**Autonomous floor scrubber for commercial buildings**

**Who and why**
- Cleaning contractors, shops, schools and clinics cannot staff night cleaning. They need a robot that scrubs hard indoor floors, takes up small litter and leaves the floor dry.
- We sell through dealers, who train the customer and do repairs. Cleaners do the daily care.

**Work**
- Scrubbed path at least 350 mm, with at least 15 kg pressing on the floor
- At least 25 L of clean water and room for 20 L of dirty water; frame rated for 54 kg of water
- One hour of scrubbing between visits to a tap
- 1 m/s top speed; 8% ramps fully laden, holding there without power
- 24 V, at most 1,200 W, 3 h per charge, recharged within 2.5 h
- Charges at an optional dock or from a plain cable

**Size and mass**
- Passes a 900 mm clear doorway and turns round in a 1.5 m aisle
- No taller than 1.2 m, so that people see over it
- At most 150 kg empty

**Safety and surroundings**
- IEC 60335-2-72 and IEC 63327
- Stops by itself at stair edges and for people; staff can push it away by hand
- 5 to 40 °C, wet floors, detergent

**Care**
- Whatever clogs or wears daily comes out within five minutes

**Business**
- 2,000 a year
- Works cost at most €7,500, for a dealer price near €25,000
- We assemble and test in-house. Our shop and regular suppliers cover machining, casting, forging, sheet and tube work, welding, plastics and rubber of all kinds, composites, extrusion, springs, coating and electronics.

**Design reasoning**

### What the limits mean in newtons and litres

Allowing 128 kg empty, the laden robot weighs 182 kg. An 8% ramp then asks 182 × 9.81 × 0.08 = 142 N at the tyres. Wetting the floor takes up to 2 L/min, or 120 L in an hour, which no 54 kg water load can cover. The battery, the tanks and the choice of scrubbing tool follow from such sums.

| Question | Chosen | Rejected, and why |
|---|---|---|
| Drive | Two driven wheels, one castor in front | One steered drive wheel: 142 N at 90 mm radius is 12.8 N·m on one motor, plus a steering drive |
| Scrubbing | Two rollers, 90 mm across, on axes 96 mm apart | A 400 mm disc: takes 400 mm of length against 186 mm, and leaves litter lying |
| An hour's water | Filter the dirty water and reuse it | Bigger tanks: 120 kg of water |
| Energy | Lithium iron phosphate, 15 kg | Lead-gel: 1.44 kWh at 30 Wh/kg is 48 kg, making the robot 161 kg empty |
| Frame | Laser-cut, folded steel | Pressed steel: a tool for each of some twenty pieces, against the cost aim at 2,000 a year |

### Stacking the machine

The drive axle lies 443 mm behind the castor's swivel. Turning about the middle of that axle, the side brushes' tips sweep a radius of 658 mm. The rollers fit between castor and wheels. The battery lies low, just ahead of the axle. The two tanks stand on a shelf 455 mm up and are tied together by a top frame. Electronics hang on an upright tray behind the front shell, with the large hoses at the rear.

### Wheels that can be pushed

Each wheel holds a direct-drive motor. With no gearbox it rolls freely by hand, and it leaves the space inboard to the squeegee's swinging arm. A magnetic gap 140 mm across and 35 mm long gives about 13 N·m at 12 kPa. The ramp needs 6.4 N·m per wheel, so 147 N remains for rolling and squeegee drag.

The steel axle is clamped in a 6 mm bracket. With half the robot on one wheel, 900 N acts 33 mm from the thread: 29.7 N·m on 249 mm³ at its root is 119 MPa. Preload, shocks and the thread's notch come on top; fatigue must be worked out before release. Two ball bearings share the wheel's load. The motor cable leaves through the axle's 8 mm bore.

A spring-applied 12 N·m brake sits in each motor. Two give 267 N at the tyres, enough to hold the ramp. They are lifted electrically for pushing.

### A scrub deck that follows the floor

Each roller has a 150 W motor and a 3:1 toothed belt, giving about 1.5 N·m at 900 rpm. Half of 177 N, at a friction of 0.35 and 45 mm radius, asks 1.4 N·m. That friction is a guess and seal drag is left out, so the motors' current and heat must be tested. The rollers turn toward each other and throw litter into two trays. They are driven from opposite ends, so each draws out on its free side.

Four 118 mm links guide the deck, and a 500 N screw actuator lifts it 35 mm. The actuator hangs on a rocker whose post runs in a slot, so the lowered deck floats 13 mm each way; the ends of an 8% ramp ask 8 mm. A spring on the rocker adds about 64 N to the deck's estimated 113 N.

### Drying through a turn

A fixed squeegee would leave water outside a bend. This one hangs on an arm that swings 15° each way, so its arc slides past the wheels. A spring centres it and rubber stops limit it. A second actuator lifts it, and a rocker lets it float 29 mm up and 23 mm down, where the ramp asks 21 mm. Its clamping slots open rearward, so a caught squeegee pulls out.

### Materials for wet and dry places

| Pieces | Material | Process and what it asks |
|---|---|---|
| Chassis, shelf, side plates | S235, mostly 4 to 6 mm | Laser and bend, powder-coat; tenons locate the welded chassis pieces |
| Deck, links, squeegee holder | Stainless 304 | Laser and bend; bare metal can stand detergent |
| Hubs and covers | A380 | Die casting with draft; bearing seats turned |
| Axles | C45 | Turned, flats and cable slot milled |
| Outer shells | ABS, 3 mm | Injection moulding; thermoformed shells would need their screw bosses bonded on |
| Tanks | HDPE, 7 mm | Rotational moulding, openings routed |
| Squeegee beam | 6063 | Extruded with blade grooves, then bent |
| Blades | Natural rubber | Moulded |
| Trays | Polypropylene | Injection moulding; floors are sieves |
| Roller drivers, link bushes | Acetal | Injection moulding |

Motors, brakes, actuators, pumps, filters, batteries, sensors and drivers are bought.

### Stopping

The stop button and a safety relay for the bumper's tape switch both open the drive contactor, and the brakes fall in. At 267 N, 182 kg stops from 1 m/s in 0.34 m. Two drop sensors therefore look out under the nose and meet the floor 396 mm ahead of the castor wheel. Down an 8% ramp only 125 N is left and the stop takes 0.73 m, so the controller must slow the robot there.

### Building and opening it

1. Weld the chassis; fit castor, squeegee arm, deck and wheels.
2. Add pumps, vacuum motor and battery, then side plates, shelf and tanks.
3. Fit the electronics tray and dock panel, lay the cables and hoses, and close the shells.
4. Fit the squeegee and side brushes last.

Slack loops serve the deck, squeegee, lid and rear door. Behind the side doors, rollers and trays draw out sideways. Filter cartridges lift out under the lid. The squeegee is held by two hand knobs.

### Check against the brief

- **Path:** met, 406 mm.
- **Pressure:** about 18 kg on level floor. At the ends of an 8% ramp, 8 mm down, the 4.5 N/mm spring is still stretched 11 mm and puts 46 N on the deck through the rocker: with the deck's 113 N that is 159 N, or 16 kg. Only in the last 5 mm of float, lower than the ramp asks, does the total fall to about 14 kg. The deck's weight is an estimate and must be checked on a scale.
- **Litter and drying:** to be tested.
- **Water:** met, over 28 L clean and 22 L dirty at the level switches. Under 54 kg the shelf's six side screws carry 88 N each on average. The frame's rating is not shown yet: shelf bending and uneven load must be worked out.
- **Hour between fillings:** to be tested; about 77% of the water must come back.
- **Speed:** met, 1.0 m/s.
- **Ramp:** met for motor and brake torque; wet grip to be tested.
- **Power:** 24 V met; nameplates total about 1,120 W. Of that, 600 W is wheel and roller shaft power, so motors under 88% efficient pass 1,200 W: the drivers must cap the total. Motor losses to be tested.
- **Three hours:** missed. 1,440 Wh allows 480 W on average, and full suction alone takes 280 W; two rollers at 1.4 N·m and 900 rpm take another 264 W. With 35 W for the computer and 36 W to keep the brakes lifted that is 615 W, or 77 Ah in three hours, before the drive and motor losses. A larger battery must be sized from the measured draw, and room cleared for it on both sides of the present one.
- **Recharge:** 60 Ah at 30 A is 2 h; missed with the larger battery, as 30 A gives only 75 Ah in 2.5 h. Charger, dock contacts, socket and battery ports must carry more; the final taper is to be tested.
- **Dock or cable:** met; the panel has contacts and a socket.
- **Doorway:** met, 780 mm, or about 800 mm with the squeegee swung out.
- **Aisle:** met, about 1,320 mm.
- **Height:** met, 1,078 mm over the stop button.
- **Mass:** met as drawn, 128 kg; the larger battery may add 22 kg and is to be weighed.
- **Stair edges:** missed in reverse, where no drop sensor looks; to be tested forwards. On a wet floor the stop is estimated at 387 mm, leaving almost nothing of the 396 mm. Two more sensors must look behind the tail, with the reversing speed set by their reach; the front pair must look further ahead, through notches in the front shell's foot, at an angle to be worked out with the heavier battery and tested.
- **People:** not shown. The bumper is too thin to absorb a stop, so the lidar must slow the robot before contact. Neither it nor its computer is specified as safety-rated, and only sonars look behind: rated sensing must be chosen for both directions.
- **Pushing by hand:** not shown. A button on the dock panel is held to lift the brakes, but sits 440 mm up, about half a metre below the handle, and must move up to it. The lowered rollers alone may drag 62 N; the push must be measured. A flat main battery could not lift the brakes, so a reserve battery on the electronics tray feeds the button: 24 V and 0.5 Ah are 12 Wh, or 20 minutes at the brakes' 36 W. The power board keeps it charged.
- **Standards, temperature and detergent:** to be tested.
- **Five-minute care:** to be tested.
- **Cost:** not costed; the parts must be priced against €7,500 before release. Folded steel without press tools serves it.

The side brushes do not lift. That saves two actuators, but their bristles drag during transport.

The model that follows doesn't have the changes to drop sensors, people sensing, brake button, main battery and charging yet. Its release waits for all of them.

design.py (build123d, millimetres) builds the pieces and their assembly, and ends with product, the parts list, where each made piece names the folder of its shop programs. Its other words: bodies: what moves as one, the first standing still; joins: how the copies of a body hold; joints: a tree, each at 0 in the pose drawn; stops: copies that meet at the end of a range; loops: pins that close a linkage; couples: gears, screws, belts and cables; rolls: how it runs on the floor; springs: their two ends; cables: drawn only; order: each copy with the way it comes from, and how far; show: about six seconds of the product at work; along: threaded on before the wire is fixed; carries: the load of its use; yearly: how many are made in a year; spec: the ratings, loads, sizes and flows of such a product; drives: what moves each axis; tools: tool points with their payload. Part 1 of 5:

FILE: design.py
"""Autonomous floor scrubber with two rollers and two side brushes. The nose points to -x, the left side is -y."""

import contextlib
import functools
import math
from collections import namedtuple

from build123d import *


SIDES = (-1, 1)  # left, right
X, Y, Z = Vector(1, 0, 0), Vector(0, 1, 0), Vector(0, 0, 1)
FAR = 700  # how far cutting bodies reach past the work


def sin(angle):
    return math.sin(math.radians(angle))


def cos(angle):
    return math.cos(math.radians(angle))


def tan(angle):
    return math.tan(math.radians(angle))


def around(radius, count, start=0):
    return [(radius * cos(start + 360 * k / count), radius * sin(start + 360 * k / count)) for k in range(count)]


def pairs(points):
    """Each (a, b) and its twin (a, -b)."""
    return [(a, s * b) for a, b in points for s in SIDES]


# ---------------------------------------------------------------- sketches and plain features

def top(z):
    """Sketch plane with (x, y), facing up."""
    return Plane.XY.offset(z)


def side(y):
    """Sketch plane with (x, z), facing -y."""
    return Plane(origin=(0, y, 0), x_dir=X, z_dir=-Y)


def end(x):
    """Sketch plane with (y, z), facing +x."""
    return Plane.YZ.offset(x)


def outline(points, radius=0):
    """A closed sketch through (u, v) or (u, v, corner radius)."""
    corners, edges = [], []
    for k, point in enumerate(points):
        before, here, after = (Vector(p[0], p[1]) for p in (points[k - 1], point, points[(k + 1) % len(points)]))
        r, a, b = point[2] if len(point) > 2 else radius, (before - here).normalized(), (after - here).normalized()
        half = a.get_angle(b) / 2
        cut = r / tan(half) if r else 0
        corners.append((here + a * cut, here + (a + b).normalized() * (r / sin(half) - r) if r else None, here + b * cut))
    for k, (start, middle, stop) in enumerate(corners):
        if middle is not None:
            edges.append(Edge.make_three_point_arc(start, middle, stop))
        if (corners[(k + 1) % len(corners)][0] - stop).length > 1e-6:
            edges.append(Edge.make_line(stop, corners[(k + 1) % len(corners)][0]))
    face = Face(Wire(edges))
    return face if face.normal_at().Z > 0 else -face


def whole(half):
    """An outline from its half on the right side."""
    return [*half, *((p[0], -p[1], *p[2:]) for p in half[::-1])]


def rect(u0, u1, v0, v1, radius=0):
    return outline([(u0, v0), (u1, v0), (u1, v1), (u0, v1)], radius)


def disc(d, u=0, v=0):
    return Face(Wire.make_circle(d / 2, Plane(origin=(u, v, 0))))


def oval(start, stop, width):
    """A slot with round ends about two centres."""
    a, b = Vector(*start), Vector(*stop)
    along = (b - a).normalized() * (width / 2)
    across = Vector(-along.Y, along.X)
    return outline([tuple(p)[:2] for p in (a - along - across, b + along - across, b + along + across, a - along + across)], width / 2)


def slab(plane, sketch, depth, start=0):
    """The sketch extruded along the plane's normal."""
    return Solid.extrude(plane.offset(start) * sketch, plane.z_dir * depth)


def taper(plane, first, last, depth, start=0):
    """A drafted extrusion from one sketch to another."""
    return Solid.make_loft([(plane.offset(start) * first).outer_wire(), (plane.offset(start + depth) * last).outer_wire()], ruled=True)


def rounded(body, way, radius):
    """The body with a radius round its flat face that lies furthest along way."""
    return body.fillet(radius, body.faces().filter_by(Plane(origin=(0, 0, 0), z_dir=way)).sort_by(Axis((0, 0, 0), way))[-1].edges())


def roots(part, z):
    """The edges round all that stands on the part's flat face at that height."""
    return [edge for face in part.faces().filter_by(Plane.XY).filter_by_position(Axis.Z, z - 0.1, z + 0.1) for wire in face.inner_wires() for edge in wire.edges()]


def block(x0, x1, y0, y1, z0, z1):
    return Solid.make_box(abs(x1 - x0), abs(y1 - y0), abs(z1 - z0), Plane(origin=(min(x0, x1), min(y0, y1), min(z0, z1))))


def rod(at, way, d, length, draft=0):
    """A cylinder, or a cone that grows by the draft angle."""
    plane = Plane(origin=at, z_dir=way)
    return Solid.make_cone(d / 2, d / 2 + length * tan(draft), length, plane) if draft else Solid.make_cylinder(d / 2, length, plane)


def turned(profile):
    """The (radius, z) profile revolved about z."""
    return Solid.revolve(Plane.XZ * outline(profile), 360, Axis.Z)


def cut(*bodies):
    add(list(bodies), mode=Mode.SUBTRACT)


def holes(plane, points, d, depth):
    """Holes from the plane along its normal."""
    cut(*[rod(plane.from_local_coords((u, v, 0)), plane.z_dir, d, depth) for u, v in points])


def bent(path, t):
    """The section of a bent sheet. The path is the face on the right as one walks it; bends have an inner radius of t."""
    points = [Vector(*p) for p in path]
    ways = [(b - a).normalized() for a, b in zip(points, points[1:])]
    lefts = [Vector(-w.Y, w.X) for w in ways]
    near, far = [(*path[0], 0)], [(*tuple(points[0] + lefts[0] * t)[:2], 0)]
    for k in range(1, len(path) - 1):
        turns_left = ways[k - 1].cross(ways[k]).Z > 0
        near.append((*path[k], 2 * t if turns_left else t))
        far.append((*tuple(points[k] + (lefts[k - 1] + lefts[k]) * (t / (1 + lefts[k - 1].dot(lefts[k]))))[:2], t if turns_left else 2 * t))
    return outline([*near, (*path[-1], 0), (*tuple(points[-1] + lefts[-1] * t)[:2], 0), *far[::-1]])


def across(sketch, y0, y1):
    """A sketch in (x, z), extruded from y0 to y1."""
    return slab(side(max(y0, y1)), sketch, abs(y1 - y0))


def along(sketch, x0, x1):
    """A sketch in (y, z), extruded from x0 to x1."""
    return slab(end(min(x0, x1)), sketch, abs(x1 - x0))


def upright(sketch, z0, z1):
    return slab(top(min(z0, z1)), sketch, abs(z1 - z0))


def mirrored(part):
    with BuildPart() as twin:
        add(part.mirror(Plane.XZ))
    return twin.part


def place(at, way=Z, x=None):
    """A location whose z axis points along way."""
    return Plane(origin=at, x_dir=x, z_dir=way).location


# ---------------------------------------------------------------- the skin

WALL = 3  # all shells
SEAM = 1  # gap between shells
CORNER_R = WALL / 2  # inside corners of mouldings
WAIST_X, REAR_FULLNESS = 30, 3
PLAN_TAPER, REAR_RIDGE = 1, 1.5  # degrees of draft in the plan
# height, nose, tail, half width, fullness of the nose
BODY = [(220, -343, 393, 279, 5), (300, -342, 385, 278, 4.9), (380, -339, 376, 275, 4.8), (460, -334, 367, 270, 4.5), (540, -328, 360, 263, 4.2), (620, -320, 353, 255, 3.9),
        (700, -311, 344, 246, 3.6), (780, -301, 332, 236, 3.35), (860, -291, 318, 225, 3.2), (940, -280, 301, 213, 3.1), (1020, -268, 280, 200, 3), (1100, -255, 255, 186, 3)]
ROOF = [(-300, 1008), (-220, 1033), (-140, 1054), (-60, 1067), (20, 1064), (100, 1050), (180, 1032), (260, 1009), (340, 980)]  # along the middle
ROOF_CROWN_R, SHOULDER_R, CROWN_FOOT = 2500, 34, 630
BODY_FOOT = 231
SEAM_LINE = [(-125, 180), (-121, 331), (-107, 479), (-78, 603), (-31, 743), (23, 866), (62, 941), (118, 1030), (180, 1120)]  # (x, z)
HEAD_LINE = [(-380, 590), (-315, 668), (-281, 702), (-168, 775), (-78, 821), (23, 866), (138, 904), (212, 922), (400, 950)]
FLANK_Z = 477
FLANK_LINE = [(-200, FLANK_Z), (188, FLANK_Z, 40), (460, 660)]
ARCH_LINE = [(138, 180), (142, 300), (154, 358), (179, 406), (212, 445), (249, 474), (300, 499), (460, 535)]
STRIP_FRONT = [(40, 505), (58, 561), (86, 622), (116, 676), (152, 730), (198, 786), (262, 842)]
STRIP_BACK = [(86, 497), (108, 561), (137, 632), (170, 695), (207, 750), (240, 788), (274, 824)]
BASE = (-354, 406, 291, 6.2, 3.2)  # nose, tail, half width, fullness of nose and tail
BASE_ROWS = [(0, 10), (0, 50), (0.5, 90), (1.5, 125), (2.5, 152), (3.5, 169), (5, 180), (8, 189), (13, 195), (20, 198.5), (30, 200), (48, 200.8), (78, 202), (120, 203.5)]  # inset, height
BASE_CROWN_R = 12000
NECK = (-330, 368, 253, 5, 3)
RING_POINTS = 48


def between(rows, at):
    """The row at that value of the first column, on a smooth curve through evenly spaced rows."""
    share = (at - rows[0][0]) / (rows[1][0] - rows[0][0])
    k = min(max(int(share), 0), len(rows) - 2)
    t, out = share - k, []
    for i in range(1, len(rows[0])):
        a, b = rows[k][i], rows[k + 1][i]
        p = (b - rows[k - 1][i]) / 2 if k else b - a
        q = (rows[k + 2][i] - a) / 2 if k + 2 < len(rows) else b - a
        out.append((1 + 2 * t) * (1 - t) ** 2 * a + t * (1 - t) ** 2 * p + t * t * (3 - 2 * t) * b + t * t * (t - 1) * q)
    return out


def plan(turn, z, nose, tail, half, nose_n, tail_n=REAR_FULLNESS):
    """A point of a plan section; turn runs from 0 at the tail once round."""
    c, s = cos(turn), sin(turn)
    n = nose_n if c < 0 else tail_n
    r = (abs(c) ** n + abs(s) ** n) ** (-1 / n)
    x = WAIST_X + r * c * (WAIST_X - nose if c < 0 else tail - WAIST_X)
    y = r * s * (half - tan(PLAN_TAPER) * (WAIST_X + 100 - x))
    return Vector(x + tan(REAR_RIDGE) * (half - abs(y)) * max(c, 0) ** 2, y, z)


def body_point(turn, z):
    return plan(turn, z, *between(BODY, z))


def roof_point(x, y):
    return Vector(x, y, between(ROOF, x)[0] - y * y / (2 * ROOF_CROWN_R))


@functools.cache
def eaves(turn):
    """Where wall and roof would meet without the shoulder."""
    corner = body_point(turn, 1030)
    for _ in range(6):
        corner = body_point(turn, roof_point(corner.X, corner.Y).Z)
    return corner


def crown_point(turn, v):
    """v runs from 0 to 1 up the wall, to 2 round the shoulder, and to 3 over the roof to its crest."""
    corner = eaves(turn)
    low = body_point(turn, corner.Z - SHOULDER_R)
    if v <= 1:
        return body_point(turn, CROWN_FOOT + (low.Z - CROWN_FOOT) * v)
    inward = Vector(STOP_X - corner.X, -corner.Y)
    start = SHOULDER_R * 1.3 / inward.length
    share = start + (0.95 - start) * max(v - 2, 0)
    high = roof_point(corner.X + inward.X * share, corner.Y + inward.Y * share)
    return high if v >= 2 else low * (2 - v) ** 2 + corner * (2 * (2 - v) * (v - 1)) + high * (v - 1) ** 2


def base_point(turn, v):
    inset, z = between([(k, *row) for k, row in enumerate(BASE_ROWS)], v)
    p = plan(turn, z, BASE[0] + inset, BASE[1] - inset, BASE[2] - inset, *BASE[3:])
    return p - Z * (p.X ** 2 / (2 * BASE_CROWN_R) * (z / 200) ** 2)


def neck_point(turn, z):
    return plan(turn, z, *NECK)


def normal(point, turn, v):
    return (point(turn + 0.1, v) - point(turn - 0.1, v)).cross(point(turn, v + 0.001) - point(turn, v - 0.001)).normalized()


@functools.cache
def ring_at(point, v):
    return [(point(t, v), normal(point, t, v)) for t in (360 * k / RING_POINTS for k in range(RING_POINTS))]


def lofted(point, levels, offset):
    """A solid through rings of the surface, moved outward by offset. The first and last ring are flat."""
    rings = []
    for v in levels:
        ring = [p + n * offset for p, n in ring_at(point, v)]
        if v in (levels[0], levels[-1]):
            level = sum(p.Z for p, _ in ring_at(point, v)) / RING_POINTS + offset * (v == levels[-1])
            ring = [Vector(p.X, p.Y, level) for p in ring]
        rings.append(Wire([Edge.make_spline([*ring, ring[0]], parameters=list(range(RING_POINTS + 1)))]))
    return Solid.make_loft(rings)


@functools.cache
def body_skin(offset=0):
    return lofted(body_point, range(180, 1001, 41), offset)


@functools.cache
def crown_skin(offset=0):
    return lofted(crown_point, (0, 0.1, 0.2, 0.33, 0.47, 0.61, 0.74, 0.84, 0.92, 0.97, 1.06, 1.24, 1.42, 1.6, 1.78, 1.95, 2.07, 2.18, 2.32, 2.48, 2.64, 2.78, 2.9, 3), offset)


@functools.cache
def base_skin(offset=0):
    return lofted(base_point, (-0.4, -0.2, 0, 0.3, 0.6, 1, 1.5, 2, 2.5, 3, 3.6, 4.3, 5, 6, 7, 8, 9, 10, 10.7, 11.3, 11.8, 12.2, 12.55, 12.8, 13), offset)


@functools.cache
def necked_skin(offset=0):
    half = (base_skin(offset).fuse(lofted(neck_point, (150, 260), offset)) & block(-FAR, FAR, -FAR, 0, -100, 400)).solid()
    half = half.fillet(CORNER_R - offset, half.edges().filter_by(lambda edge: edge.center().Y < -1).sort_by(Axis.Z)[1:2])  # round the neck's foot
    return half.fuse(half.mirror(Plane.XZ)).solid()


def on_body(z, x=None, y=None, rear=False):
    """Point and normal of the body's left side at that height and x or |y|."""
    low, high = (180, 360) if y is None else (360, 270) if rear else (180, 270)
    for _ in range(30):
        turn = (low + high) / 2
        p = body_point(turn, z)
        low, high = (turn, high) if (p.X < x if y is None else -p.Y < y) else (low, turn)
    return p, normal(body_point, turn, z)


def beyond(line, corners, dx=0, dz=0):
    """All across the robot, what lies between a curve in (x, z) and the corners that close it."""
    curve = [Vector(x + dx, z + dz) for x, z in line]
    rim = [curve[-1], *(Vector(*c) for c in corners), curve[0]]
    return across(Face(Wire([Edge.make_spline(curve), *(Edge.make_line(a, b) for a, b in zip(rim, rim[1:]))])), -FAR, FAR)


def ahead_of_seam():
    return beyond(SEAM_LINE, [(500, 1600), (-900, 1600), (-900, 0), (-126, 0)], dx=-SEAM / 2)


def behind_seam():
    return beyond(SEAM_LINE, [(FAR, 1120), (FAR, 180)], dx=SEAM / 2)


def above_head_line():
    return beyond(HEAD_LINE, [(900, 960), (900, 1500), (-800, 1500), (-800, 300)], dz=SEAM / 2)


def below_head_line():
    return beyond(HEAD_LINE, [(FAR, 950), (FAR, BODY_FOOT), (-FAR, BODY_FOOT), (-FAR, 590)], dz=-SEAM / 2)


def under_arch(gap):
    return beyond(ARCH_LINE, [(FAR, 535), (FAR, 180)], dx=gap, dz=-gap)


def above_flank_line(gap):
    return across(outline([*((p[0], p[1] + gap, *p[2:]) for p in FLANK_LINE), (460, 1100), (-200, 1100)]), -FAR, FAR)


def left_half():
    return block(-FAR, FAR, -FAR, -SEAM / 2, 0, 1200)


# A moulded shell: its outer body less the room inside, with bosses. The cavity forms the trims and windows,
# the core forms the rims; holes are drilled afterwards.
Moulding = namedtuple("Moulding", "outer room rims trims bosses windows drilled", defaults=((), (), (), ()))


def hollowed(outer, room):
    """The wall between two nested bodies that stand on one level."""
    outside, inside = (body.faces().sort_by(lambda face: face.bounding_box(optimal=False).max.Z) for body in (outer, room))
    return Solid(Shell([*outside[1:], *inside[1:], Face(outside[0].outer_wire(), [inside[0].outer_wire()])]))


def dented(room, *recesses):
    """The room inside a shell less its bosses and the backs of its recesses, each with a radius where it leaves the wall."""
    for recess in recesses:
        dent = room.cut(recess).solid()
        room = dent.fillet(CORNER_R, new_edges(room, recess, combined=dent))
    return room


def moulded(form):
    with BuildPart() as part:
        add(hollowed(form.outer, form.room))
        for keep in (*form.rims, *form.trims):
            add(keep, mode=Mode.INTERSECT)
        if form.bosses:
            add(list(form.bosses))
        if form.windows or form.drilled:
            cut(*form.windows, *(rod(*hole) for hole in form.drilled))
    return part.part


def boss(at, way, skin, d, length=90):
    """A drafted boss from its end face along way, into the middle of the wall."""
    return (rod(at, way, d, length, 0.7) & skin).solid()


def well(at, way, length=100, play=0.5):
    """The bore for an M4 socket screw at the foot of a boss."""
    return rod(Vector(at) + way * WALL, way, 7.3 + play, length, 0.55).fuse(rod(Vector(at) - way * 2, way, 4 + play, WALL + 3))


def pilot(at, way, depth):
    """The cored hole for a 4.8 thread-forming screw."""
    return rod(Vector(at) + way * depth, -way, 3.9 - 2 * depth * tan(0.55), depth + 1, 0.55)


NOSE_SONAR = on_body(443, y=124)
SIDE_SONARS = [on_body(478, x=-214), on_body(515, x=-7)]
REAR_SONAR = on_body(425, y=135, rear=True)
NOSE_SONAR_SIZE, SIDE_SONAR_SIZE, BEZEL_RIM = (50, 32), (21, 47), 6  # wide, high


def sonar_oval(size, grow=0):
    wide, high = size
    run = abs(wide - high) / 2
    return oval((-run, 0), (run, 0), high + 2 * grow) if wide > high else oval((0, -run), (0, run), wide + 2 * grow)


def sonar_plane(spot, hand=-1, way=None):
    at, facing = (Vector(v.X, -hand * v.Y, v.Z) for v in spot)
    facing = facing if way is None else way
    return Plane(origin=at, x_dir=Z.cross(facing), z_dir=facing)


FRONT_BOSSES = [(-300, 185, 267), (-284, 185, 475)]  # the frame's tabs, into whose sockets the front shell's ball studs snap
SOCKET_D, STUD_SEAT = 12, 5


def side_windows():
    return [slab(sonar_plane(SIDE_SONARS[0], s, Y * s), sonar_oval(SIDE_SONAR_SIZE, 2.5), 300, -14) for s in SIDES]


def front_shell_form():
    feet = [(Vector(x - STUD_SEAT, s * y, z), x - STUD_SEAT - on_body(z, y=y)[0].X - WALL - 1) for x, y, z in FRONT_BOSSES for s in SIDES]
    return Moulding(body_skin(), body_skin(-WALL), [ahead_of_seam()], [below_head_line()],
                    bosses=[boss(at, -X, body_skin(-WALL / 2), 8.6).cut(pilot(at, -X, deep)) for at, deep in feet],
                    windows=[*side_windows(), *(slab(sonar_plane(NOSE_SONAR, s, -X), sonar_oval(NOSE_SONAR_SIZE, -2), 40, -15) for s in SIDES)])


def make_front_shell():
    return moulded(front_shell_form())


HEAD_PULL = 25  # degrees above the way forward
SCOOP_ROOT, SCOOP_LEAN, SCOOP_R, SCOOP_BROW = (-258, 886), 15, 420, 36
EYE_X, EYE_Z, EYE_SIZE = -272, 952, (54, 28)
DOWN_EYE = Plane(origin=(SCOOP_ROOT[0] - 19 * cos(SCOOP_BROW), 0, SCOOP_ROOT[1] + 19 * sin(SCOOP_BROW)), x_dir=Y, z_dir=(-sin(SCOOP_BROW), 0, -cos(SCOOP_BROW)))
FRONT_EYE = Plane(origin=(EYE_X, 0, EYE_Z), x_dir=-Y, z_dir=-X)
UP_EYE_X, UP_EYE_D = -238, 18
LEDGE_Z, TUB_HALF, HATCH = 1003, 144, (-190, 196, 127)  # the hatch under the lid: front, rear, half width
HATCH_LEAN = 7.5  # in the head: 3 degrees along its pull
LEDGE_SCREWS = [(-70, 135), (55, 135), (128, 135)]
STOP_X = -66


def scoop(grow):
    """The hollow under the brow, through which the lower camera looks at the floor."""
    up, ahead = Vector(sin(SCOOP_LEAN), 0, cos(SCOOP_LEAN)), Vector(-cos(SCOOP_LEAN), 0, sin(SCOOP_LEAN))
    root = Vector(SCOOP_ROOT[0], 0, SCOOP_ROOT[1])
    with BuildPart() as tool:
        add(Solid.make_cylinder(SCOOP_R + grow, 1200, Plane(origin=root + ahead * SCOOP_R - up * 350, x_dir=ahead, z_dir=up)))
        add(slab(DOWN_EYE, rect(-900, 900, -1500, 1500), 1200, -grow), mode=Mode.INTERSECT)
        fillet(tool.edges().filter_by(GeomType.ELLIPSE), 5 + grow)
    return tool.part


def eye_pocket(grow):
    w, h = EYE_SIZE[0] / 2 + grow, EYE_SIZE[1] / 2 + grow
    return rounded(taper(FRONT_EYE, rect(-w, w, -h, h, 2 + grow), rect(-w - 8, w + 8, -h - 8, h + 13, 2 + grow), 24, -grow), X, CORNER_R + grow)


def head_way():
    return Vector(-cos(HEAD_PULL), 0, sin(HEAD_PULL))


def head_tub(grow):
    """The gutter round the hatch; its front is a ramp along the pull."""
    ramp, w = Plane(origin=(HATCH[0] - 5, 0, 1034), x_dir=-Y, z_dir=head_way()), TUB_HALF + grow
    tub = taper(ramp, rect(-w + 4, w - 4, 4 - grow, 300, 14 + grow), rect(-w - 1, w + 1, -1 - grow, 300, 14 + grow), 450, -400) & block(-FAR, 160 + grow, -FAR, FAR, LEDGE_Z - grow, 1300)
    return rounded(tub.solid(), -Z, CORNER_R + grow)


def hatch(lean=0):
    """Its sides lean inward from the ledge up."""
    plan_at = lambda rise: rect(HATCH[0], HATCH[1], rise * tan(lean) - HATCH[2], HATCH[2] - rise * tan(lean), 40)
    return taper(top(LEDGE_Z), plan_at(-8), plan_at(400), 408, -8)


@functools.cache
def up_eye():
    """On the roof, above the upward camera."""
    low, high = 1, 3
    for _ in range(30):
        v = (low + high) / 2
        low, high = (v, high) if crown_point(180, v).X < UP_EYE_X else (low, v)
    return Plane(origin=crown_point(180, v), x_dir=Y, z_dir=normal(crown_point, 180, v))


def head_form():
    back = -head_way()
    eyes = [Solid.extrude((FRONT_EYE * rect(-23, 23, -10, 10, 2)).moved(Location(back * -3)), back * 9),
            slab(DOWN_EYE, rect(-22, 22, -8, 8, 2), 9, -6)]
    return Moulding(crown_skin().cut(scoop(0), eye_pocket(0), head_tub(0)), dented(crown_skin(-WALL), scoop(WALL), eye_pocket(WALL), head_tub(WALL)),
                    [above_head_line(), ahead_of_seam().cut(hatch(HATCH_LEAN))], windows=eyes,
                    drilled=[(up_eye().offset(2).origin, -up_eye().z_dir, UP_EYE_D, 9), *(((x, y, LEDGE_Z + 1), -Z, 4.5, 6) for x, y in pairs(LEDGE_SCREWS[:2]))])


def make_head():
    return moulded(head_form())


HANDLE = Plane(origin=(160, 0, 952), x_dir=(cos(9), 0, sin(9)), z_dir=(-sin(9), 0, cos(9)))
HANDLE_D, HANDLE_WALL, HANDLE_Y, HANDLE_REACH, HANDLE_R, HANDLE_END = 22, 2, 217, 192, 148, 9  # 40 of room for the hand behind the bar
HANDLE_SPAN, SPACER_W = 32, 16  # between the two screws of a side; the spacer that both pass
HANDLE_SCREWS = [HANDLE.from_local_coords((u, 0, 0)) for u in (0, HANDLE_SPAN)]  # the second one from inside


def spacer_seat(hand):
    """On the side plate, at the first screw: x runs along the handle, z outward."""
    return Plane(origin=HANDLE_SCREWS[0] + Y * hand * FRAME_HIGH_Y, x_dir=HANDLE.x_dir, z_dir=Y * hand)


def spacer_windows():
    depth, play = 100, 0.7
    opening = lambda half: rect(-half, HANDLE_SPAN + half, -half, half, 2)
    return [taper(spacer_seat(s), opening(SPACER_W / 2 + play), opening(SPACER_W / 2 + play + depth * tan(1)), depth) for s in SIDES]


def cap_tub(grow):
    w, rear = TUB_HALF - 3 + grow, HATCH[1] + 8 + grow
    return rounded(taper(top(LEDGE_Z - grow), rect(20, rear, -w, w, 48 + grow), rect(20, rear + 3, -w - 3, w + 3, 48 + grow), 90), -Z, CORNER_R + grow)


def rear_cap_form():
    return Moulding(crown_skin().cut(cap_tub(0)), dented(crown_skin(-WALL), cap_tub(WALL)), [above_head_line()], [behind_seam()], windows=[*spacer_windows(), hatch()],
                    drilled=[((x, y, LEDGE_Z + 1), -Z, 4.5, 6) for x, y in pairs(LEDGE_SCREWS[2:])])


def make_rear_cap():
    return moulded(rear_cap_form())


LID = (-206, 216, 152)  # front, rear, half width
LID_LIFT = 0.3  # its underside over the roof
DISH_Z, DISH_Y, BUTTON_Y = 1032, 62, 36
SCREEN = Plane(origin=(104, 0, 1041), x_dir=Y, z_dir=(sin(11), 0, cos(11)))
SCREEN_SIZE = (232, 150)
LID_BOSS_Z, LID_BOSSES = 1024, [(-158, 40), (6, 40)]


def dish(grow):
    hollow = taper(top(DISH_Z - grow), oval((STOP_X, -DISH_Y), (STOP_X, DISH_Y), 52 + 2 * grow), oval((STOP_X, -DISH_Y - 8), (STOP_X, DISH_Y + 8), 112 + 2 * grow), 50)
    return rounded(hollow, -Z, CORNER_R + grow)


def screen_pocket(grow):
    w, h = SCREEN_SIZE[0] / 2 + CORNER_R + grow, SCREEN_SIZE[1] / 2 + CORNER_R + grow
    return rounded(taper(SCREEN, rect(-w, w, -h, h, 6 + grow), rect(-w - 2, w + 2, -h - 8, h + 8, 6 + grow), 30, -grow), -SCREEN.z_dir, CORNER_R + grow)


def lid_form():
    feet = [(x, y, LID_BOSS_Z) for x, y in pairs(LID_BOSSES)]
    return Moulding(crown_skin(LID_LIFT + WALL).cut(dish(0), screen_pocket(0)), dented(crown_skin(LID_LIFT), dish(WALL), screen_pocket(WALL), *(rod(at, Z, 12.5, 60, 0.7) for at in feet)),
                    [block(-FAR, FAR, -FAR, FAR, 985, 1300)], [upright(rect(LID[0], LID[1], -LID[2], LID[2], 40), 900, 1400)],
                    windows=[*(well(at, Z, 50) for at in feet), rod((STOP_X, 0, DISH_Z - 5), Z, 22.3, 7), *(rod((STOP_X, s * BUTTON_Y, DISH_Z - 5), Z, 19.3, 7) for s in SIDES),
                             upright(rect(58, 146, -60, 60, 8), 1020, 1070)])


def make_lid():
    return moulded(lid_form())


FRAME_T, FRAME_LOW_Y, FRAME_HIGH_Y = 4, 238, 176  # the side plates' outer faces
UPPER_SCREWS = [(30, 845), (-8, 768), (-46, 662), (-92, 492), (195, 905)]  # (x, z)
LOWER_SCREWS = [(-95, 464), (-108, 361), (166, 408)]
BACK, BACK_SCREW_Y = Plane(origin=body_point(0, 890), x_dir=Y, z_dir=normal(body_point, 0, 890)), 11  # where the upper flanks are screwed to the top frame's tail
# The four flanks meet in the middle of the back, where each is screwed to the dock panel's tongue: (|y|, height) on its plane
LOW_BACK, TONGUE_SCREWS = Plane(origin=body_point(0, 580), x_dir=Y, z_dir=normal(body_point, 0, 580)), {"lower": (BACK_SCREW_Y, -26), "upper": (BACK_SCREW_Y, 26)}


def flank_foot(x, z, hand=-1):
    return Vector(x, hand * (FRAME_HIGH_Y if z > 600 else FRAME_LOW_Y), z)


def strip_outline(grow):
    """The slanted strip, seen from the side."""
    front, back = ([Vector(x - s * grow * 0.85, z + s * grow * 0.5) for x, z in line] for line, s in ((STRIP_FRONT, 1), (STRIP_BACK, -1)))
    foot = (front[0] + back[0]) / 2 + Vector(-0.2, -1).normalized() * (20 + grow)
    tip = (front[-1] + back[-1]) / 2 + Vector(0.7, 0.6) * (8 + grow)
    return Face(Wire([Edge.make_spline(front), Edge.make_three_point_arc(front[-1], tip, back[-1]), Edge.make_spline(back[::-1]), Edge.make_three_point_arc(back[0], foot, front[0])]))


def flank_form(trims, screws, windows=(), drilled=()):
    return Moulding(body_skin(), body_skin(-WALL), [left_half()], [behind_seam(), below_head_line(), *trims],
                    bosses=[boss(flank_foot(*p), -Y, body_skin(-WALL / 2), 12.5) for p in screws], windows=[*(well(flank_foot(*p), -Y) for p in screws), *windows], drilled=drilled)


def back_hole(plane, y, height=0):
    return plane.from_local_coords((-y, height, 1)), -plane.z_dir, 4.5, 7


def upper_flank_form():
    return flank_form([above_flank_line(SEAM)], UPPER_SCREWS, [across(strip_outline(0.2), -320, -120), slab(sonar_plane(SIDE_SONARS[1], way=-Y), sonar_oval(SIDE_SONAR_SIZE, 2.5), 30, -14)],
                      [back_hole(BACK, BACK_SCREW_Y), back_hole(LOW_BACK, *TONGUE_SCREWS["upper"])])


def lower_flank_form():
    return flank_form([block(-300, 450, -400, 50, 190, 1000).cut(above_flank_line(-SEAM), under_arch(-SEAM / 2))], LOWER_SCREWS, drilled=[back_hole(LOW_BACK, *TONGUE_SCREWS["lower"])])


@functools.cache
def make_upper_flank_left():
    return moulded(upper_flank_form())


def make_upper_flank_right():
    return mirrored(make_upper_flank_left())


@functools.cache
def make_lower_flank_left():
    return moulded(lower_flank_form())


def make_lower_flank_right():
    return mirrored(make_lower_flank_left())


def flank_strip_form():
    """A channel flush with the flank, on a lap that is bonded behind it."""
    lane = lambda inner, outer: taper(side(-120), strip_outline(inner), strip_outline(outer), 200)
    rim = (body_skin() & lane(0.4, -1.8)).cut(lane(-5.8, -3.6))
    return Moulding(body_skin(-WALL - 0.1).fuse(rim), body_skin(-2 * WALL + 0.4), [left_half()], [lane(6.3, 4.5)])


@functools.cache
def make_flank_strip_left():
    return moulded(flank_strip_form())


def make_flank_strip_right():
    return mirrored(make_flank_strip_left())


DOOR_STEP = 2  # the rear door stands proud of the flanks
DOCK_X, DOCK = 352, (78, 264, 470)  # the docking recess: half width, bottom, top
REAR_TAB_X, REAR_SCREWS = 318, [(188, 267), (110, 475)]  # (|y|, z)
REAR_SCREW_PLAY = 1  # takes up the moulding's scatter across its width


def dock_recess(grow):
    w, z0, z1 = DOCK[0] + grow, DOCK[1] - grow, DOCK[2] + grow
    return rounded(taper(end(DOCK_X - grow), rect(-w, w, z0, z1, 14 + grow), rect(-w - 8, w + 8, z0 - 8, z1 + 8, 20 + grow), 60), -X, CORNER_R + grow)


def rear_door_form():
    """The dock panel shows through its window, so that it comes off with nothing on it but two sonars."""
    feet = [Vector(REAR_TAB_X, s * y, z) for y, z in REAR_SCREWS for s in SIDES]
    room = dented(body_skin(DOOR_STEP - WALL), dock_recess(WALL), *(rod(at, X, 12 + REAR_SCREW_PLAY, 90, 0.7) for at in feet))
    return Moulding(body_skin(DOOR_STEP).cut(dock_recess(0)), room, [under_arch(SEAM / 2)], [block(0, FAR, -FAR, FAR, BODY_FOOT, FAR)],
                    windows=[*(well(at, X, play=REAR_SCREW_PLAY) for at in feet), along(rect(7 - DOCK[0], DOCK[0] - 7, DOCK[1] + 7, DOCK[2] - 7, 8), DOCK_X - 5, DOCK_X + 2),
                             *(slab(sonar_plane(REAR_SONAR, s, X), sonar_oval(NOSE_SONAR_SIZE, -2), 50, -22) for s in SIDES)])


def make_rear_door():
    return moulded(rear_door_form())


BUMPER_FOOT, SKIRT_FOOT, NECK_TOP = 42, 21, BODY_FOOT - 2
DOOR_FRONT, DOOR_STEP_X, DOOR_STEP_Z, DOOR_REAR, DOOR_GAP = -169, -124, 184, 162, 1.5
DOOR_STEP_RISE = (DOOR_STEP_X - DOOR_FRONT) / 2 * tan(3)  # each way from its middle, so that the bumper's mould shuts on a slope
LIGHT_Z, LIGHT_H, LIGHT_END = 166, 20, -200
GATE_RELIEF = 0.5  # in the middle of the light slot, for the gate scars of shell and diffuser
SHROUD = [(-286, 0, 60), (-258, 98, 90), (-143, 243, 30), (DOOR_STEP_X - DOOR_GAP, 246)]  # half of the lidar shroud's plan
LIDAR_X, LIDAR_D = -283, 50
NOSE_Z, NOSE_T = 128, 6  # the chassis' nose plate
BUMPER_X, BUMPER_Y, BUMPER_Z = -334, 125, (72, 108)  # the ends of the bumper shell's bosses
EDGE_Z, EDGE_T, EDGE_LEAD_Y = (47, 61), 3, -80  # the tape switch behind the front strip
TAIL_CUT = [(240, -20), (240, 14), (259, 30, 20), (266, 112, 50), (322, 146, 90), (FAR, 152)]  # its foot clears the squeegee when that is swung out and hangs lowest


def shroud_plan(grow, back):
    half = [(x - grow * (1 if k == 0 else 0.8 if k == 1 else 0.4), y + grow * (0, 0.5, 0.9)[k], r + grow) for k, (x, y, r) in enumerate(SHROUD[:3])] + [(back, SHROUD[3][1] + grow)]
    return outline([*half, *((p[0], -p[1], *p[2:]) for p in half[:0:-1])])


def light_slot(grow):
    return across(oval((-500, LIGHT_Z), (LIGHT_END - LIGHT_H / 2, LIGHT_Z), LIGHT_H + 2 * grow), -FAR, FAR)


def bumper_form():
    feet = [(BUMPER_X, s * BUMPER_Y, z) for z in BUMPER_Z for s in SIDES]
    back, over = DOOR_FRONT - DOOR_GAP / 2, DOOR_STEP_X - DOOR_GAP / 2
    rim = across(outline([(-FAR, -100), (back, -100), (back, DOOR_STEP_Z + 1.5 - DOOR_STEP_RISE), (over, DOOR_STEP_Z + 1.5 + DOOR_STEP_RISE), (over, 400), (-FAR, 400)]), -FAR, FAR)
    return Moulding(base_skin(), base_skin(-WALL), [rim.cut(upright(shroud_plan(4, -90), 188, 500), upright(oval((LIDAR_X, 0), (0, 0), LIDAR_D + 5), 187, 500))], [block(-FAR, FAR, -FAR, FAR, BUMPER_FOOT, 300)],
                    bosses=[boss(at, -X, base_skin(-WALL / 2), 9.6).cut(pilot(at, -X, 15)) for at in feet], windows=[light_slot(0)],
                    drilled=[((BASE[0], 0, LIGHT_Z), X, LIGHT_H + 2 * GATE_RELIEF, 10), ((BASE[0] - 1, EDGE_LEAD_Y, sum(EDGE_Z) / 2), X, 5, 7)])


def make_bumper_shell():
    return moulded(bumper_form())


def diffuser_form():
    """A lens that is bonded into the slot."""
    rim, trim = (light_slot(-0.1).fuse(block(-FAR, FAR, -FAR, FAR, LIGHT_Z, z)) for z in (300, -20))
    return Moulding(base_skin(0.4), base_skin(-2.4), [rim], [trim])


def make_light_diffuser():
    return moulded(diffuser_form())


STRIP_T, STRIP_Z, SKIRT_STRIP_Z = 7, (39, 69), (19, 41)


def front_strip_form():
    bevel = [(DOOR_FRONT - 2 - 70, -400), (DOOR_FRONT - 2, -282)]  # the door swings past its ends
    groove = base_skin(EDGE_T + 0.1) & block(-FAR, FAR, -FAR, FAR, *EDGE_Z)
    return Moulding(base_skin(STRIP_T), base_skin(0.1).fuse(groove), [upright(outline([(-FAR, -400), *bevel, *((x, -y) for x, y in bevel[::-1]), (-FAR, 400)]), -100, 300)], [block(-FAR, FAR, -FAR, FAR, *STRIP_Z)])


def make_front_strip():
    return moulded(front_strip_form())


def side_strip_form():
    (low, high), (skirt_low, skirt_high) = STRIP_Z, SKIRT_STRIP_Z
    shape = [(DOOR_FRONT + 1, low), (-112, low, 10), (-92, skirt_low, 10), (DOOR_REAR - 2, skirt_low, 3), (DOOR_REAR - 2, skirt_high, 3), (-72, skirt_high, 6), (-108, high, 30), (DOOR_FRONT + 1, high)]
    return Moulding(base_skin(STRIP_T), base_skin(0.1), [left_half()], [across(outline(shape), -FAR, 100)])


@functools.cache
def make_side_strip_left():
    return moulded(side_strip_form())


def make_side_strip_right():
    return mirrored(make_side_strip_left())


DOOR_BOSS_Y, DOOR_BOSSES, DOOR_MAGNET = 269, [(x, z) for x in (-146, -70) for z in (96, 138)], (70, 214, 240)  # (x, z), and |y| of the magnet


def side_door_form():
    front, step, rear = DOOR_FRONT + DOOR_GAP / 2, DOOR_STEP_X + DOOR_GAP / 2, DOOR_REAR - DOOR_GAP / 2
    shape = [(front, BUMPER_FOOT), (-110, BUMPER_FOOT), (-90, SKIRT_FOOT), (rear, SKIRT_FOOT), (rear, NECK_TOP), (step, NECK_TOP), (step, DOOR_STEP_Z - 1.5 + DOOR_STEP_RISE),
             (front, DOOR_STEP_Z - 1.5 - DOOR_STEP_RISE)]
    feet, magnet = [(x, -DOOR_BOSS_Y, z) for x, z in DOOR_BOSSES], Vector(DOOR_MAGNET[0], -DOOR_MAGNET[2], DOOR_MAGNET[1])
    return Moulding(necked_skin(), necked_skin(-WALL), [left_half()], [across(outline(shape), -FAR, 100)],
                    bosses=[*(boss(at, -Y, base_skin(-WALL / 2), 9.6).cut(pilot(at, -Y, 13)) for at in feet),
                            boss(magnet, -Y, necked_skin(-WALL / 2), 14.5).cut(rod(magnet + Y, -Y, 10.1, 4), rod(magnet - Y * 10, Y, 8.4, 8, 0.6))])


@functools.cache
def make_side_door_left():
    return moulded(side_door_form())


def make_side_door_right():
    return mirrored(make_side_door_left())


TAIL_SCREW_Z, TAIL_SCREWS = 213, [s * turn for turn in (64, 35) for s in SIDES]  # turns round the neck


def tail_screw_plane(turn):
    facing = normal(neck_point, turn, TAIL_SCREW_Z)
    return Plane(origin=neck_point(turn, TAIL_SCREW_Z), x_dir=Z.cross(facing), z_dir=facing)


def tail_cover_form():
    shape = [(0, 16), (TAIL_CUT[1][0], 16), *TAIL_CUT[2:], (FAR, NECK_TOP), (0, NECK_TOP)]
    return Moulding(necked_skin(), necked_skin(-WALL), [block(DOOR_REAR + DOOR_GAP / 2, FAR, -FAR, FAR, -100, 400)], [across(outline(shape), -FAR, FAR)],
                    drilled=[(spot.offset(1).origin, -spot.z_dir, 4.5, 7) for spot in map(tail_screw_plane, TAIL_SCREWS)])


def make_tail_cover():
    return moulded(tail_cover_form())


CHASSIS_Z, CHASSIS_T = 242, 6  # top of the chassis plate
SHROUD_FOOT, SHROUD_WINDOW_X, SHROUD_SCREWS = 192, -214, [(-236, 78), (-150, 196)]
NOSE_WAYS = pairs([(-237, 50)])  # for cables
SHROUD_PORT, CLIFF_EYE = (-140, 214), (70, 218)  # (x, z) of the key hole; (|y|, z) of the docking beacon's eye


def shroud_form():
    roof = CHASSIS_Z - CHASSIS_T
    outer, room = (rounded(taper(top(SHROUD_FOOT - 2), shroud_plan(g + 0.5, -60), shroud_plan(g, -60), roof + g - SHROUD_FOOT + 2), Z, CORNER_R + WALL + g) for g in (0, -WALL))
    feet = [(x, y, roof - 16) for x, y in pairs(SHROUD_SCREWS)]
    return Moulding(outer, room, [block(-FAR, FAR, -FAR, FAR, SHROUD_FOOT, 400)], [block(-FAR, SHROUD[3][0], -FAR, FAR, 100, 400)],
                    bosses=[rod(at, Z, 9, 14.5, 0.7) for at in feet],
                    windows=[*(rod(Vector(at) - Z, Z, 3.6, 20, 0.55) for at in feet), *(rod((x, y, roof - 5), Z, 24, 6) for x, y in NOSE_WAYS),
                             upright(outline([(-330, -31), (-245, -31, 12), (-245, 31, 12), (-330, 31)]), 150, 300),
                             upright(outline(whole([(SHROUD_WINDOW_X, 76), (-190, 164), (-100, 186)])), 220, 300)],
                    drilled=[*(((SHROUD_PORT[0], s * 255, SHROUD_PORT[1]), -Y * s, 12, 26) for s in SIDES), ((-285, -CLIFF_EYE[0], CLIFF_EYE[1]), X, 16, 30)])


def make_lidar_shroud():
    return moulded(shroud_form())


# ---------------------------------------------------------------- trim

def make_handle():
    with BuildPart() as handle:
        with BuildLine():
            FilletPolyline((-HANDLE_END, -HANDLE_Y), (HANDLE_REACH, -HANDLE_Y), (HANDLE_REACH, HANDLE_Y), (-HANDLE_END, HANDLE_Y), radius=HANDLE_R)
        with BuildSketch(Plane(origin=(-HANDLE_END, -HANDLE_Y, 0), z_dir=X)):
            Circle(HANDLE_D / 2)
            Circle(HANDLE_D / 2 - HANDLE_WALL, mode=Mode.SUBTRACT)
        sweep()
        cut(*(rod(*hole) for hole in handle_holes()))
    return handle.part


def handle_holes():
    return [*(((0, s * (HANDLE_Y + 12), 0), -Y * s, 6.6, 24) for s in SIDES), *(((HANDLE_SPAN, s * (HANDLE_Y - 12), 0), Y * s, 6.6, 8) for s in SIDES)]


PLUG_R, PLUG_DOME_R = HANDLE_D / 2 - HANDLE_WALL - 0.15, 5
HANDLE_PLUG = [(0, -52), (PLUG_R - 0.5, -52), (PLUG_R, -51.5), (PLUG_R, 0), (HANDLE_D / 2, 0), (HANDLE_D / 2, 6, PLUG_DOME_R), (0, 6)]


def make_handle_plug():
    """It shuts the tube's end at z = 0, and bears both screws."""
    with BuildPart() as plug:
        add(turned(HANDLE_PLUG))
        holes(side(HANDLE_D / 2), [(0, -HANDLE_END)], 6.6, HANDLE_D)
        holes(side(HANDLE_D / 2), [(0, -HANDLE_END - HANDLE_SPAN)], 6, HANDLE_D)
    return plug.part


SPACER_L = HANDLE_Y - HANDLE_D / 2 - FRAME_HIGH_Y
COVE_R, COVE_SLOPE = HANDLE_D / 2 + 0.1, 38  # room for the tube's paint; the slope of the cove's lips
SPACER_ENDS, SPACER_HOLES, SPACER_BORE = (-SPACER_W / 2, HANDLE_SPAN + SPACER_W / 2), [(0, 0), (HANDLE_SPAN, 0)], 6.6


def spacer_section():
    root = SPACER_L + COVE_R - COVE_R / cos(COVE_SLOPE)
    half, lip = SPACER_W / 2, root + SPACER_W / 2 * tan(COVE_SLOPE)
    return outline([(-half, 0), (half, 0), (half, lip), (0, root, COVE_R), (-half, lip)], 0.5)


def make_handle_spacer():
    """A saddle under both screws, sawn from an extrusion; the tube lies in its cove."""
    with BuildPart() as spacer:
        add(along(spacer_section(), *SPACER_ENDS))
        holes(Plane.XY, SPACER_HOLES, SPACER_BORE, SPACER_L + HANDLE_D / 2)
    return spacer.part


def make_front_window():
    with BuildPart() as window:
        add(slab(Plane.XY, rect(-26, 26, -13, 13, 2), 1.5))
    return window.part


def make_down_window():
    with BuildPart() as window:
        add(slab(Plane.XY, rect(-25, 25, -10.5, 10.5, 2), 1.5))
    return window.part


def make_up_window():
    with BuildPart() as window:
        add(slab(Plane.XY, disc(UP_EYE_D - 0.2), 1.5))
    return window.part


# Lap strips are bonded behind the front shell's edges. Head and flanks close over them, so that no seam is open
LAP, SHELL_BUFFER_AT, SHELL_BUFFER_L = 13, (2, 826), 45  # the buffers stand on the side plates, behind the shell's wings


def lap_strip(*bands, windows=()):
    return moulded(Moulding(body_skin(-WALL - 0.1), body_skin(-2 * WALL + 0.4), bands, windows=windows))


def band(line, dx=0, dz=0):
    """All across the robot, what lies within that shift to each side of a curve in (x, z)."""
    one, other = ([Vector(x + s * dx, z + s * dz) for x, z in line] for s in SIDES)
    return across(Face(Wire([Edge.make_spline(one), Edge.make_line(one[-1], other[-1]), Edge.make_spline(other[::-1]), Edge.make_line(other[0], one[0])])), -FAR, FAR)


def make_head_lap():
    return lap_strip(band(HEAD_LINE, dz=LAP), beyond(SEAM_LINE, [(500, 1600), (-900, 1600), (-900, 0), (-140, 0)], dx=-LAP - 0.5), windows=[scoop(WALL + 0.3)])


@functools.cache
def make_seam_lap_left():
    return lap_strip(band(SEAM_LINE, dx=LAP), block(-FAR, FAR, -FAR, 0, BODY_FOOT + 2, 880), windows=[rod(flank_foot(*p), -Y, 16, 150) for p in (*UPPER_SCREWS[:4], *LOWER_SCREWS[:2])])


def make_seam_lap_right():
    return mirrored(make_seam_lap_left())


def make_sonar_bezel():
    """A soft grommet that keeps the shell's vibration from the sensor."""
    with BuildPart() as bezel:
        add(taper(Plane.XY, sonar_oval(SIDE_SONAR_SIZE, BEZEL_RIM), sonar_oval(SIDE_SONAR_SIZE, BEZEL_RIM - 2), 2.5))
        add(slab(Plane.XY, sonar_oval(SIDE_SONAR_SIZE, 2.6), 4, -4))
        cut(slab(Plane.XY, sonar_oval(SIDE_SONAR_SIZE, -0.05), 10, -5))
    return bezel.part


def make_side_sonar():
    with BuildPart() as sonar:
        add(slab(Plane.XY, sonar_oval(SIDE_SONAR_SIZE), 17, -15))
        holes(top(1.4), [(0, -12), (0, 12)], 14, 1)
    return sonar.part


def make_end_sonar():
    """Twin transducer in its own rubber boot."""
    with BuildPart() as sonar:
        add(taper(Plane.XY, sonar_oval(NOSE_SONAR_SIZE), sonar_oval(NOSE_SONAR_SIZE, -1), 2.5))
        add(slab(Plane.XY, sonar_oval(NOSE_SONAR_SIZE, -2), 4, -4))
        add(slab(Plane.XY, sonar_oval(NOSE_SONAR_SIZE, -7), 12, -16))
        holes(top(1.9), [(-10, 0), (10, 0)], 16, 1)
    return sonar.part


def make_light_strip():
    """Flexible LED strip, stuck on the back of the diffuser."""
    return moulded(Moulding(base_skin(-2.5), base_skin(-3.9), [light_slot(-3)]))


def make_safety_edge():
    """A tape switch, which any push on the front strip closes. A resistor ends it, so that its relay notices a broken lead."""
    return moulded(Moulding(base_skin(EDGE_T), base_skin(0.1), [block(-FAR, DOOR_FRONT - 12, -FAR, FAR, EDGE_Z[0] + 0.2, EDGE_Z[1] - 0.2)]))



SIDE_X = (-130, 200)  # length of the side plates
FRAME_SCREWS_X, FRAME_SCREW_Z = (-100, 35, 170), 266

INNER_LOW_Y, INNER_HIGH_Y = FRAME_LOW_Y - FRAME_T, FRAME_HIGH_Y - FRAME_T
SHELF_Z, SHELF_T, SHELF_SCREW_Z = 455, 5, 432
TANK_TOP, TANK_FOOT = 935, SHELF_Z + 5  # the tanks stand on soft pads, which level their tops under the top frame
TRAY_X, TRAY_T, MAST_TOP = -212, 4, 978  # the board tray's back face
WHEEL_X, WHEEL_D, BRACKET_Y, BRACKET_T = 185, 180, 211, 6
CASTOR_X, CASTOR_TRAIL, CASTOR_D = -258, 32, 100
CASTOR_BOLTS = [(CASTOR_X + u, v) for u, v in pairs([(-40, 30), (40, 30)])]
SWEEP_X, SWEEP_Y, SWEEP_Z, SWEEP_R = -266, 246, 22, 144  # side brushes
DOOR_HINGE = (-210, SWEEP_Y + 17)
SWEEP_SCREWS = [DOOR_HINGE, (DOOR_HINGE[0], SWEEP_Y - 17)]
SWING_X, SWING_RANGE, CHEEK_Y, BUFFER_D = -10, 15, 28, 20  # CHEEK_Y: half the swing beam's width
SWING_SCREWS = [(SWING_X + u, v) for u, v in around(28, 4, 45)]
DECK_X, LIFT_X = -51, -63  # the middle between the rollers, and the actuator
LIFT, DECK_LINK, DECK_PIN_X, DECK_PIN_Z = 35, 118, 0, (134, 178)
ANCHOR_X, ANCHOR_Z = DECK_PIN_X + math.sqrt(DECK_LINK ** 2 - (LIFT / 2) ** 2), [z + LIFT / 2 for z in DECK_PIN_Z]
LIFT_PIN_Z, LIFT_TOP_Z, LIFT_SCREWS = 116, 305, [(-106, 57), (-58, 57)]
BATTERY, BATTERY_PAD = (28, 183, 150, 178), 4  # front, rear, half width, height
BATTERY_Z = CHASSIS_Z + 0.9 * BATTERY_PAD  # the strap squeezes the pads
STRAP_SCREWS = pairs([(90, BATTERY[2] + 20), (122, BATTERY[2] + 20)])
VACUUM_AT, VACUUM_D = (264, 120), 116
VACUUM_FEET = [(VACUUM_AT[0] + 70 * cos(a), VACUUM_AT[1] + 70 * sin(a)) for a in (95, 222, 325)]
PUMPS = [Location((-60, -165, CHASSIS_Z)), Location((245, -165, CHASSIS_Z), (0, 0, 90))]  # dosing, recycling
VALVE, CONTACTOR = Location((-160, -95, CHASSIS_Z), (0, 0, 90)), Location((-150, 165, CHASSIS_Z), (0, 0, 90))
FUSES = [Location((-54, 165, CHASSIS_Z)), Location((-62, 112, CHASSIS_Z))]  # main, boards
FOOT_T = 5
FOOT_HOLES = {"pump": [(-10, -36), (-10, 36)], "valve": [(0, -22), (0, 22)], "contactor": [(0, -32), (0, 32)], "fuse": [(-44, 0), (44, 0)]}
SUCTION_HOLE, SPRING_POST_X = (300, -80), 290
SWING_STOPS = pairs([tuple(X * SWING_X + Vector(215, CHEEK_Y + BUFFER_D / 2).rotate(Axis.Z, SWING_RANGE))[:2]])
CHASSIS_CABLE_WAYS = [(-155, 45), (-150, 95), (158, 178), (158, -178), (0, -70)]
TRAY_FEET = pairs([(TRAY_X - 22, 160)])
LIDAR_SEAT_Z, LIDAR_FEET, LIDAR_SCREWS = 166, pairs([(LIDAR_X, 58)]), pairs([(LIDAR_X, 30)])
COVER_BRACKET_T, COVER_BRACKET_HOLE = 4, 24
# The doors' magnets cling to two brackets, the tail cover is screwed to the others.
COVER_BRACKETS = [*(Plane(origin=(DOOR_MAGNET[0], s * DOOR_MAGNET[2], TAIL_SCREW_Z), x_dir=-X * s, z_dir=Y * s) for s in SIDES), *(tail_screw_plane(turn).offset(-WALL - 0.3) for turn in TAIL_SCREWS)]
COVER_BRACKET_SCREWS = [tuple(face.offset(-COVER_BRACKET_HOLE).origin)[:2] for face in COVER_BRACKETS]
# The drop sensors look out under the body's nose, over bumper and brushes, and meet the floor 396 ahead of the castor: further than the robot needs to stop from 1 m/s on a wet floor.
CLIFF_KNEE, CLIFF_Y, CLIFF_LEAN, CLIFF_HOLE = Vector(-281, 0, CHASSIS_Z - CHASSIS_T), 146, 52, 18.5
CLIFF_HALF, CLIFF_RELIEF = 17, 8  # half the width of a sensor's tab; the slots beside its bend
CLIFF_TAB = Vector(-cos(CLIFF_LEAN), 0, sin(CLIFF_LEAN))
NOSE_WALL_X, NOSE_TENONS, BRACKET_TENONS, TENON_PLAY = -182, [(-70, -40), (40, 70)], [(112, 140), (208, 234)], 0.1  # tenons locate the welded pieces in the chassis
DOCK_PANEL_SCREWS, OVERFLOW_AT = pairs([(326, 30)]), (4, -112)


def cliff_plane(hand):
    """On the back of the chassis' tab; the sensor looks along -z."""
    return Plane(origin=CLIFF_KNEE + CLIFF_TAB * 24 + Y * hand * CLIFF_Y, x_dir=Y, z_dir=(sin(CLIFF_LEAN), 0, cos(CLIFF_LEAN))).offset(CHASSIS_T)


def spots(at, points):
    return [tuple((at * Location(p)).position)[:2] for p in points]


def both(body):
    return [body, body.mirror(Plane.XZ)]


def make_chassis_plate():
    t, low = CHASSIS_T, CHASSIS_Z - CHASSIS_T
    (front, front_y, screw_z), rear_y = FRONT_BOSSES[0], REAR_SCREWS[0][0]
    edge, flange_top = INNER_LOW_Y - 2 * t, screw_z + 15
    with BuildPart() as plate:
        add(upright(outline(whole([(front + 2 * t, front_y + 14), (-200, edge), (230, edge), (REAR_TAB_X - 2 * t, rear_y + 12), (REAR_TAB_X - 2 * t, rear_y - 20), (340, 135, 10)])), low, CHASSIS_Z))
        add(both(along(bent([(200, low), (INNER_LOW_Y, low), (INNER_LOW_Y, flange_top)], t), *SIDE_X)))
        add(both(across(bent([(front, flange_top), (front, low), (-280, low)], t), front_y - 14, front_y + 14)))
        add(both(across(bent([(300, low), (REAR_TAB_X, low), (REAR_TAB_X, flange_top)], t), rear_y - 12, rear_y + 12)))
        tip, root = CLIFF_KNEE + CLIFF_TAB * 42, CLIFF_KNEE.X + 2 * t
        cut(*both(block(front, root, CLIFF_Y - CLIFF_HALF - CLIFF_RELIEF, CLIFF_Y + CLIFF_HALF + CLIFF_RELIEF, low, CHASSIS_Z)))
        add(both(across(bent([(tip.X, tip.Z), (CLIFF_KNEE.X, low), (root, low)], t), CLIFF_Y - CLIFF_HALF, CLIFF_Y + CLIFF_HALF)))
        cut(*(rod(cliff_plane(s).origin, -cliff_plane(s).z_dir, CLIFF_HOLE, t) for s in SIDES))
        p, under = TENON_PLAY, top(low)
        cut(*(block(NOSE_WALL_X - NOSE_T - p, NOSE_WALL_X + p, y0 - p, y1 + p, low, CHASSIS_Z) for y0, y1 in NOSE_TENONS))
        cut(*(slot for x0, x1 in BRACKET_TENONS for slot in both(block(x0 - p, x1 + p, BRACKET_Y - BRACKET_T - p, BRACKET_Y + p, low, CHASSIS_Z))))
        cut(upright(rect(-120, -46, -22, 18, 6), low, CHASSIS_Z))
        holes(under, [(SWING_X, 0)], 40.3, t)
        holes(under, [SUCTION_HOLE], 60, t)
        holes(under, [VACUUM_AT], 74, t)
        holes(under, [*CHASSIS_CABLE_WAYS, OVERFLOW_AT], 30, t)
        holes(under, NOSE_WAYS, 24, t)
        holes(under, [*LIFT_SCREWS, *STRAP_SCREWS, *VACUUM_FEET, *SWING_STOPS, *TRAY_FEET, *DOCK_PANEL_SCREWS, (SPRING_POST_X, 0)], 6, t)
        holes(under, COVER_BRACKET_SCREWS, 4.5, t)
        holes(under, [*SWING_SCREWS, *(p for at in PUMPS for p in spots(at, FOOT_HOLES["pump"])), *spots(CONTACTOR, FOOT_HOLES["contactor"]),
                      *(p for at in FUSES for p in spots(at, FOOT_HOLES["fuse"])), *spots(VALVE, FOOT_HOLES["valve"])], 5, t)
        holes(under, pairs(SHROUD_SCREWS), 5.5, t)
        holes(side(FAR / 2), [(x, FRAME_SCREW_Z) for x in FRAME_SCREWS_X], 6, FAR)
        holes(end(front), [(s * front_y, screw_z) for s in SIDES], SOCKET_D, t)
        holes(end(REAR_TAB_X - t), [(s * rear_y, REAR_SCREWS[0][1]) for s in SIDES], 4, t)
    return plate.part


def make_nose_plate():
    t, high = NOSE_T, NOSE_Z + NOSE_T
    with BuildPart() as plate:
        add(upright(outline(whole([(BUMPER_X + 2 * t, 186), (-286, 204), (-242, 208, 8), (-242, 272, 4), (-198, 272, 4), (NOSE_WALL_X - 2 * t, 160)])), NOSE_Z, high))
        add(across(bent([(-220, NOSE_Z), (NOSE_WALL_X, NOSE_Z), (NOSE_WALL_X, CHASSIS_Z - CHASSIS_T)], t), -160, 160))
        add([block(NOSE_WALL_X - t, NOSE_WALL_X, y0, y1, 220, CHASSIS_Z - 1) for y0, y1 in NOSE_TENONS])
        add(both(across(bent([(-290, high), (BUMPER_X, high), (BUMPER_X, BUMPER_Z[0] - 12)], t), BUMPER_Y - 20, BUMPER_Y + 20)))
        holes(top(NOSE_Z), CASTOR_BOLTS, 9, t)
        holes(top(NOSE_Z), pairs(SWEEP_SCREWS[:1]), 6.6, t)
        holes(top(NOSE_Z), pairs(SWEEP_SCREWS[1:]), 6, t)
        holes(top(NOSE_Z), LIDAR_FEET, 4, t)
        holes(end(BUMPER_X), [(s * BUMPER_Y, z) for z in BUMPER_Z for s in SIDES], 5.5, t)
        holes(end(NOSE_WALL_X - t), [(s * 90, 190) for s in SIDES], 40, t)
    return plate.part


AXLE_THREAD, AXLE_FLATS = 16, 13


@functools.cache
def make_wheel_bracket_right():
    t, roof, axle_z, front = BRACKET_T, CHASSIS_Z - CHASSIS_T, WHEEL_D / 2, 104
    with BuildPart() as bracket:
        add(upright(bent([(250, 165), (250, BRACKET_Y), (front, BRACKET_Y)], t), 130, roof))
        add(across(outline([(front, 130), (WHEEL_X - 30, axle_z - 28, 15), (WHEEL_X + 30, axle_z - 28, 15), (250 - 2 * t, 130)]), BRACKET_Y - t, BRACKET_Y))
        add([block(x0, x1, BRACKET_Y - t, BRACKET_Y, roof, CHASSIS_Z - 1) for x0, x1 in BRACKET_TENONS])
        cut(rod((WHEEL_X, BRACKET_Y, axle_z), -Y, AXLE_THREAD + 0.3, t) & block(WHEEL_X - AXLE_FLATS / 2 - 0.1, WHEEL_X + AXLE_FLATS / 2 + 0.1, 0, FAR, 0, FAR))
        holes(side(BRACKET_Y), [(ANCHOR_X, z) for z in ANCHOR_Z], 6, t)
    return bracket.part


def make_wheel_bracket_left():
    return mirrored(make_wheel_bracket_right())


TOP_SCREWS_X, TOP_SCREW_Z, STAY_FOOT = (-70, 110), 955, (16, 980)
TOP_SLOT = 5  # the top frame goes up or down by so much with the tanks' height
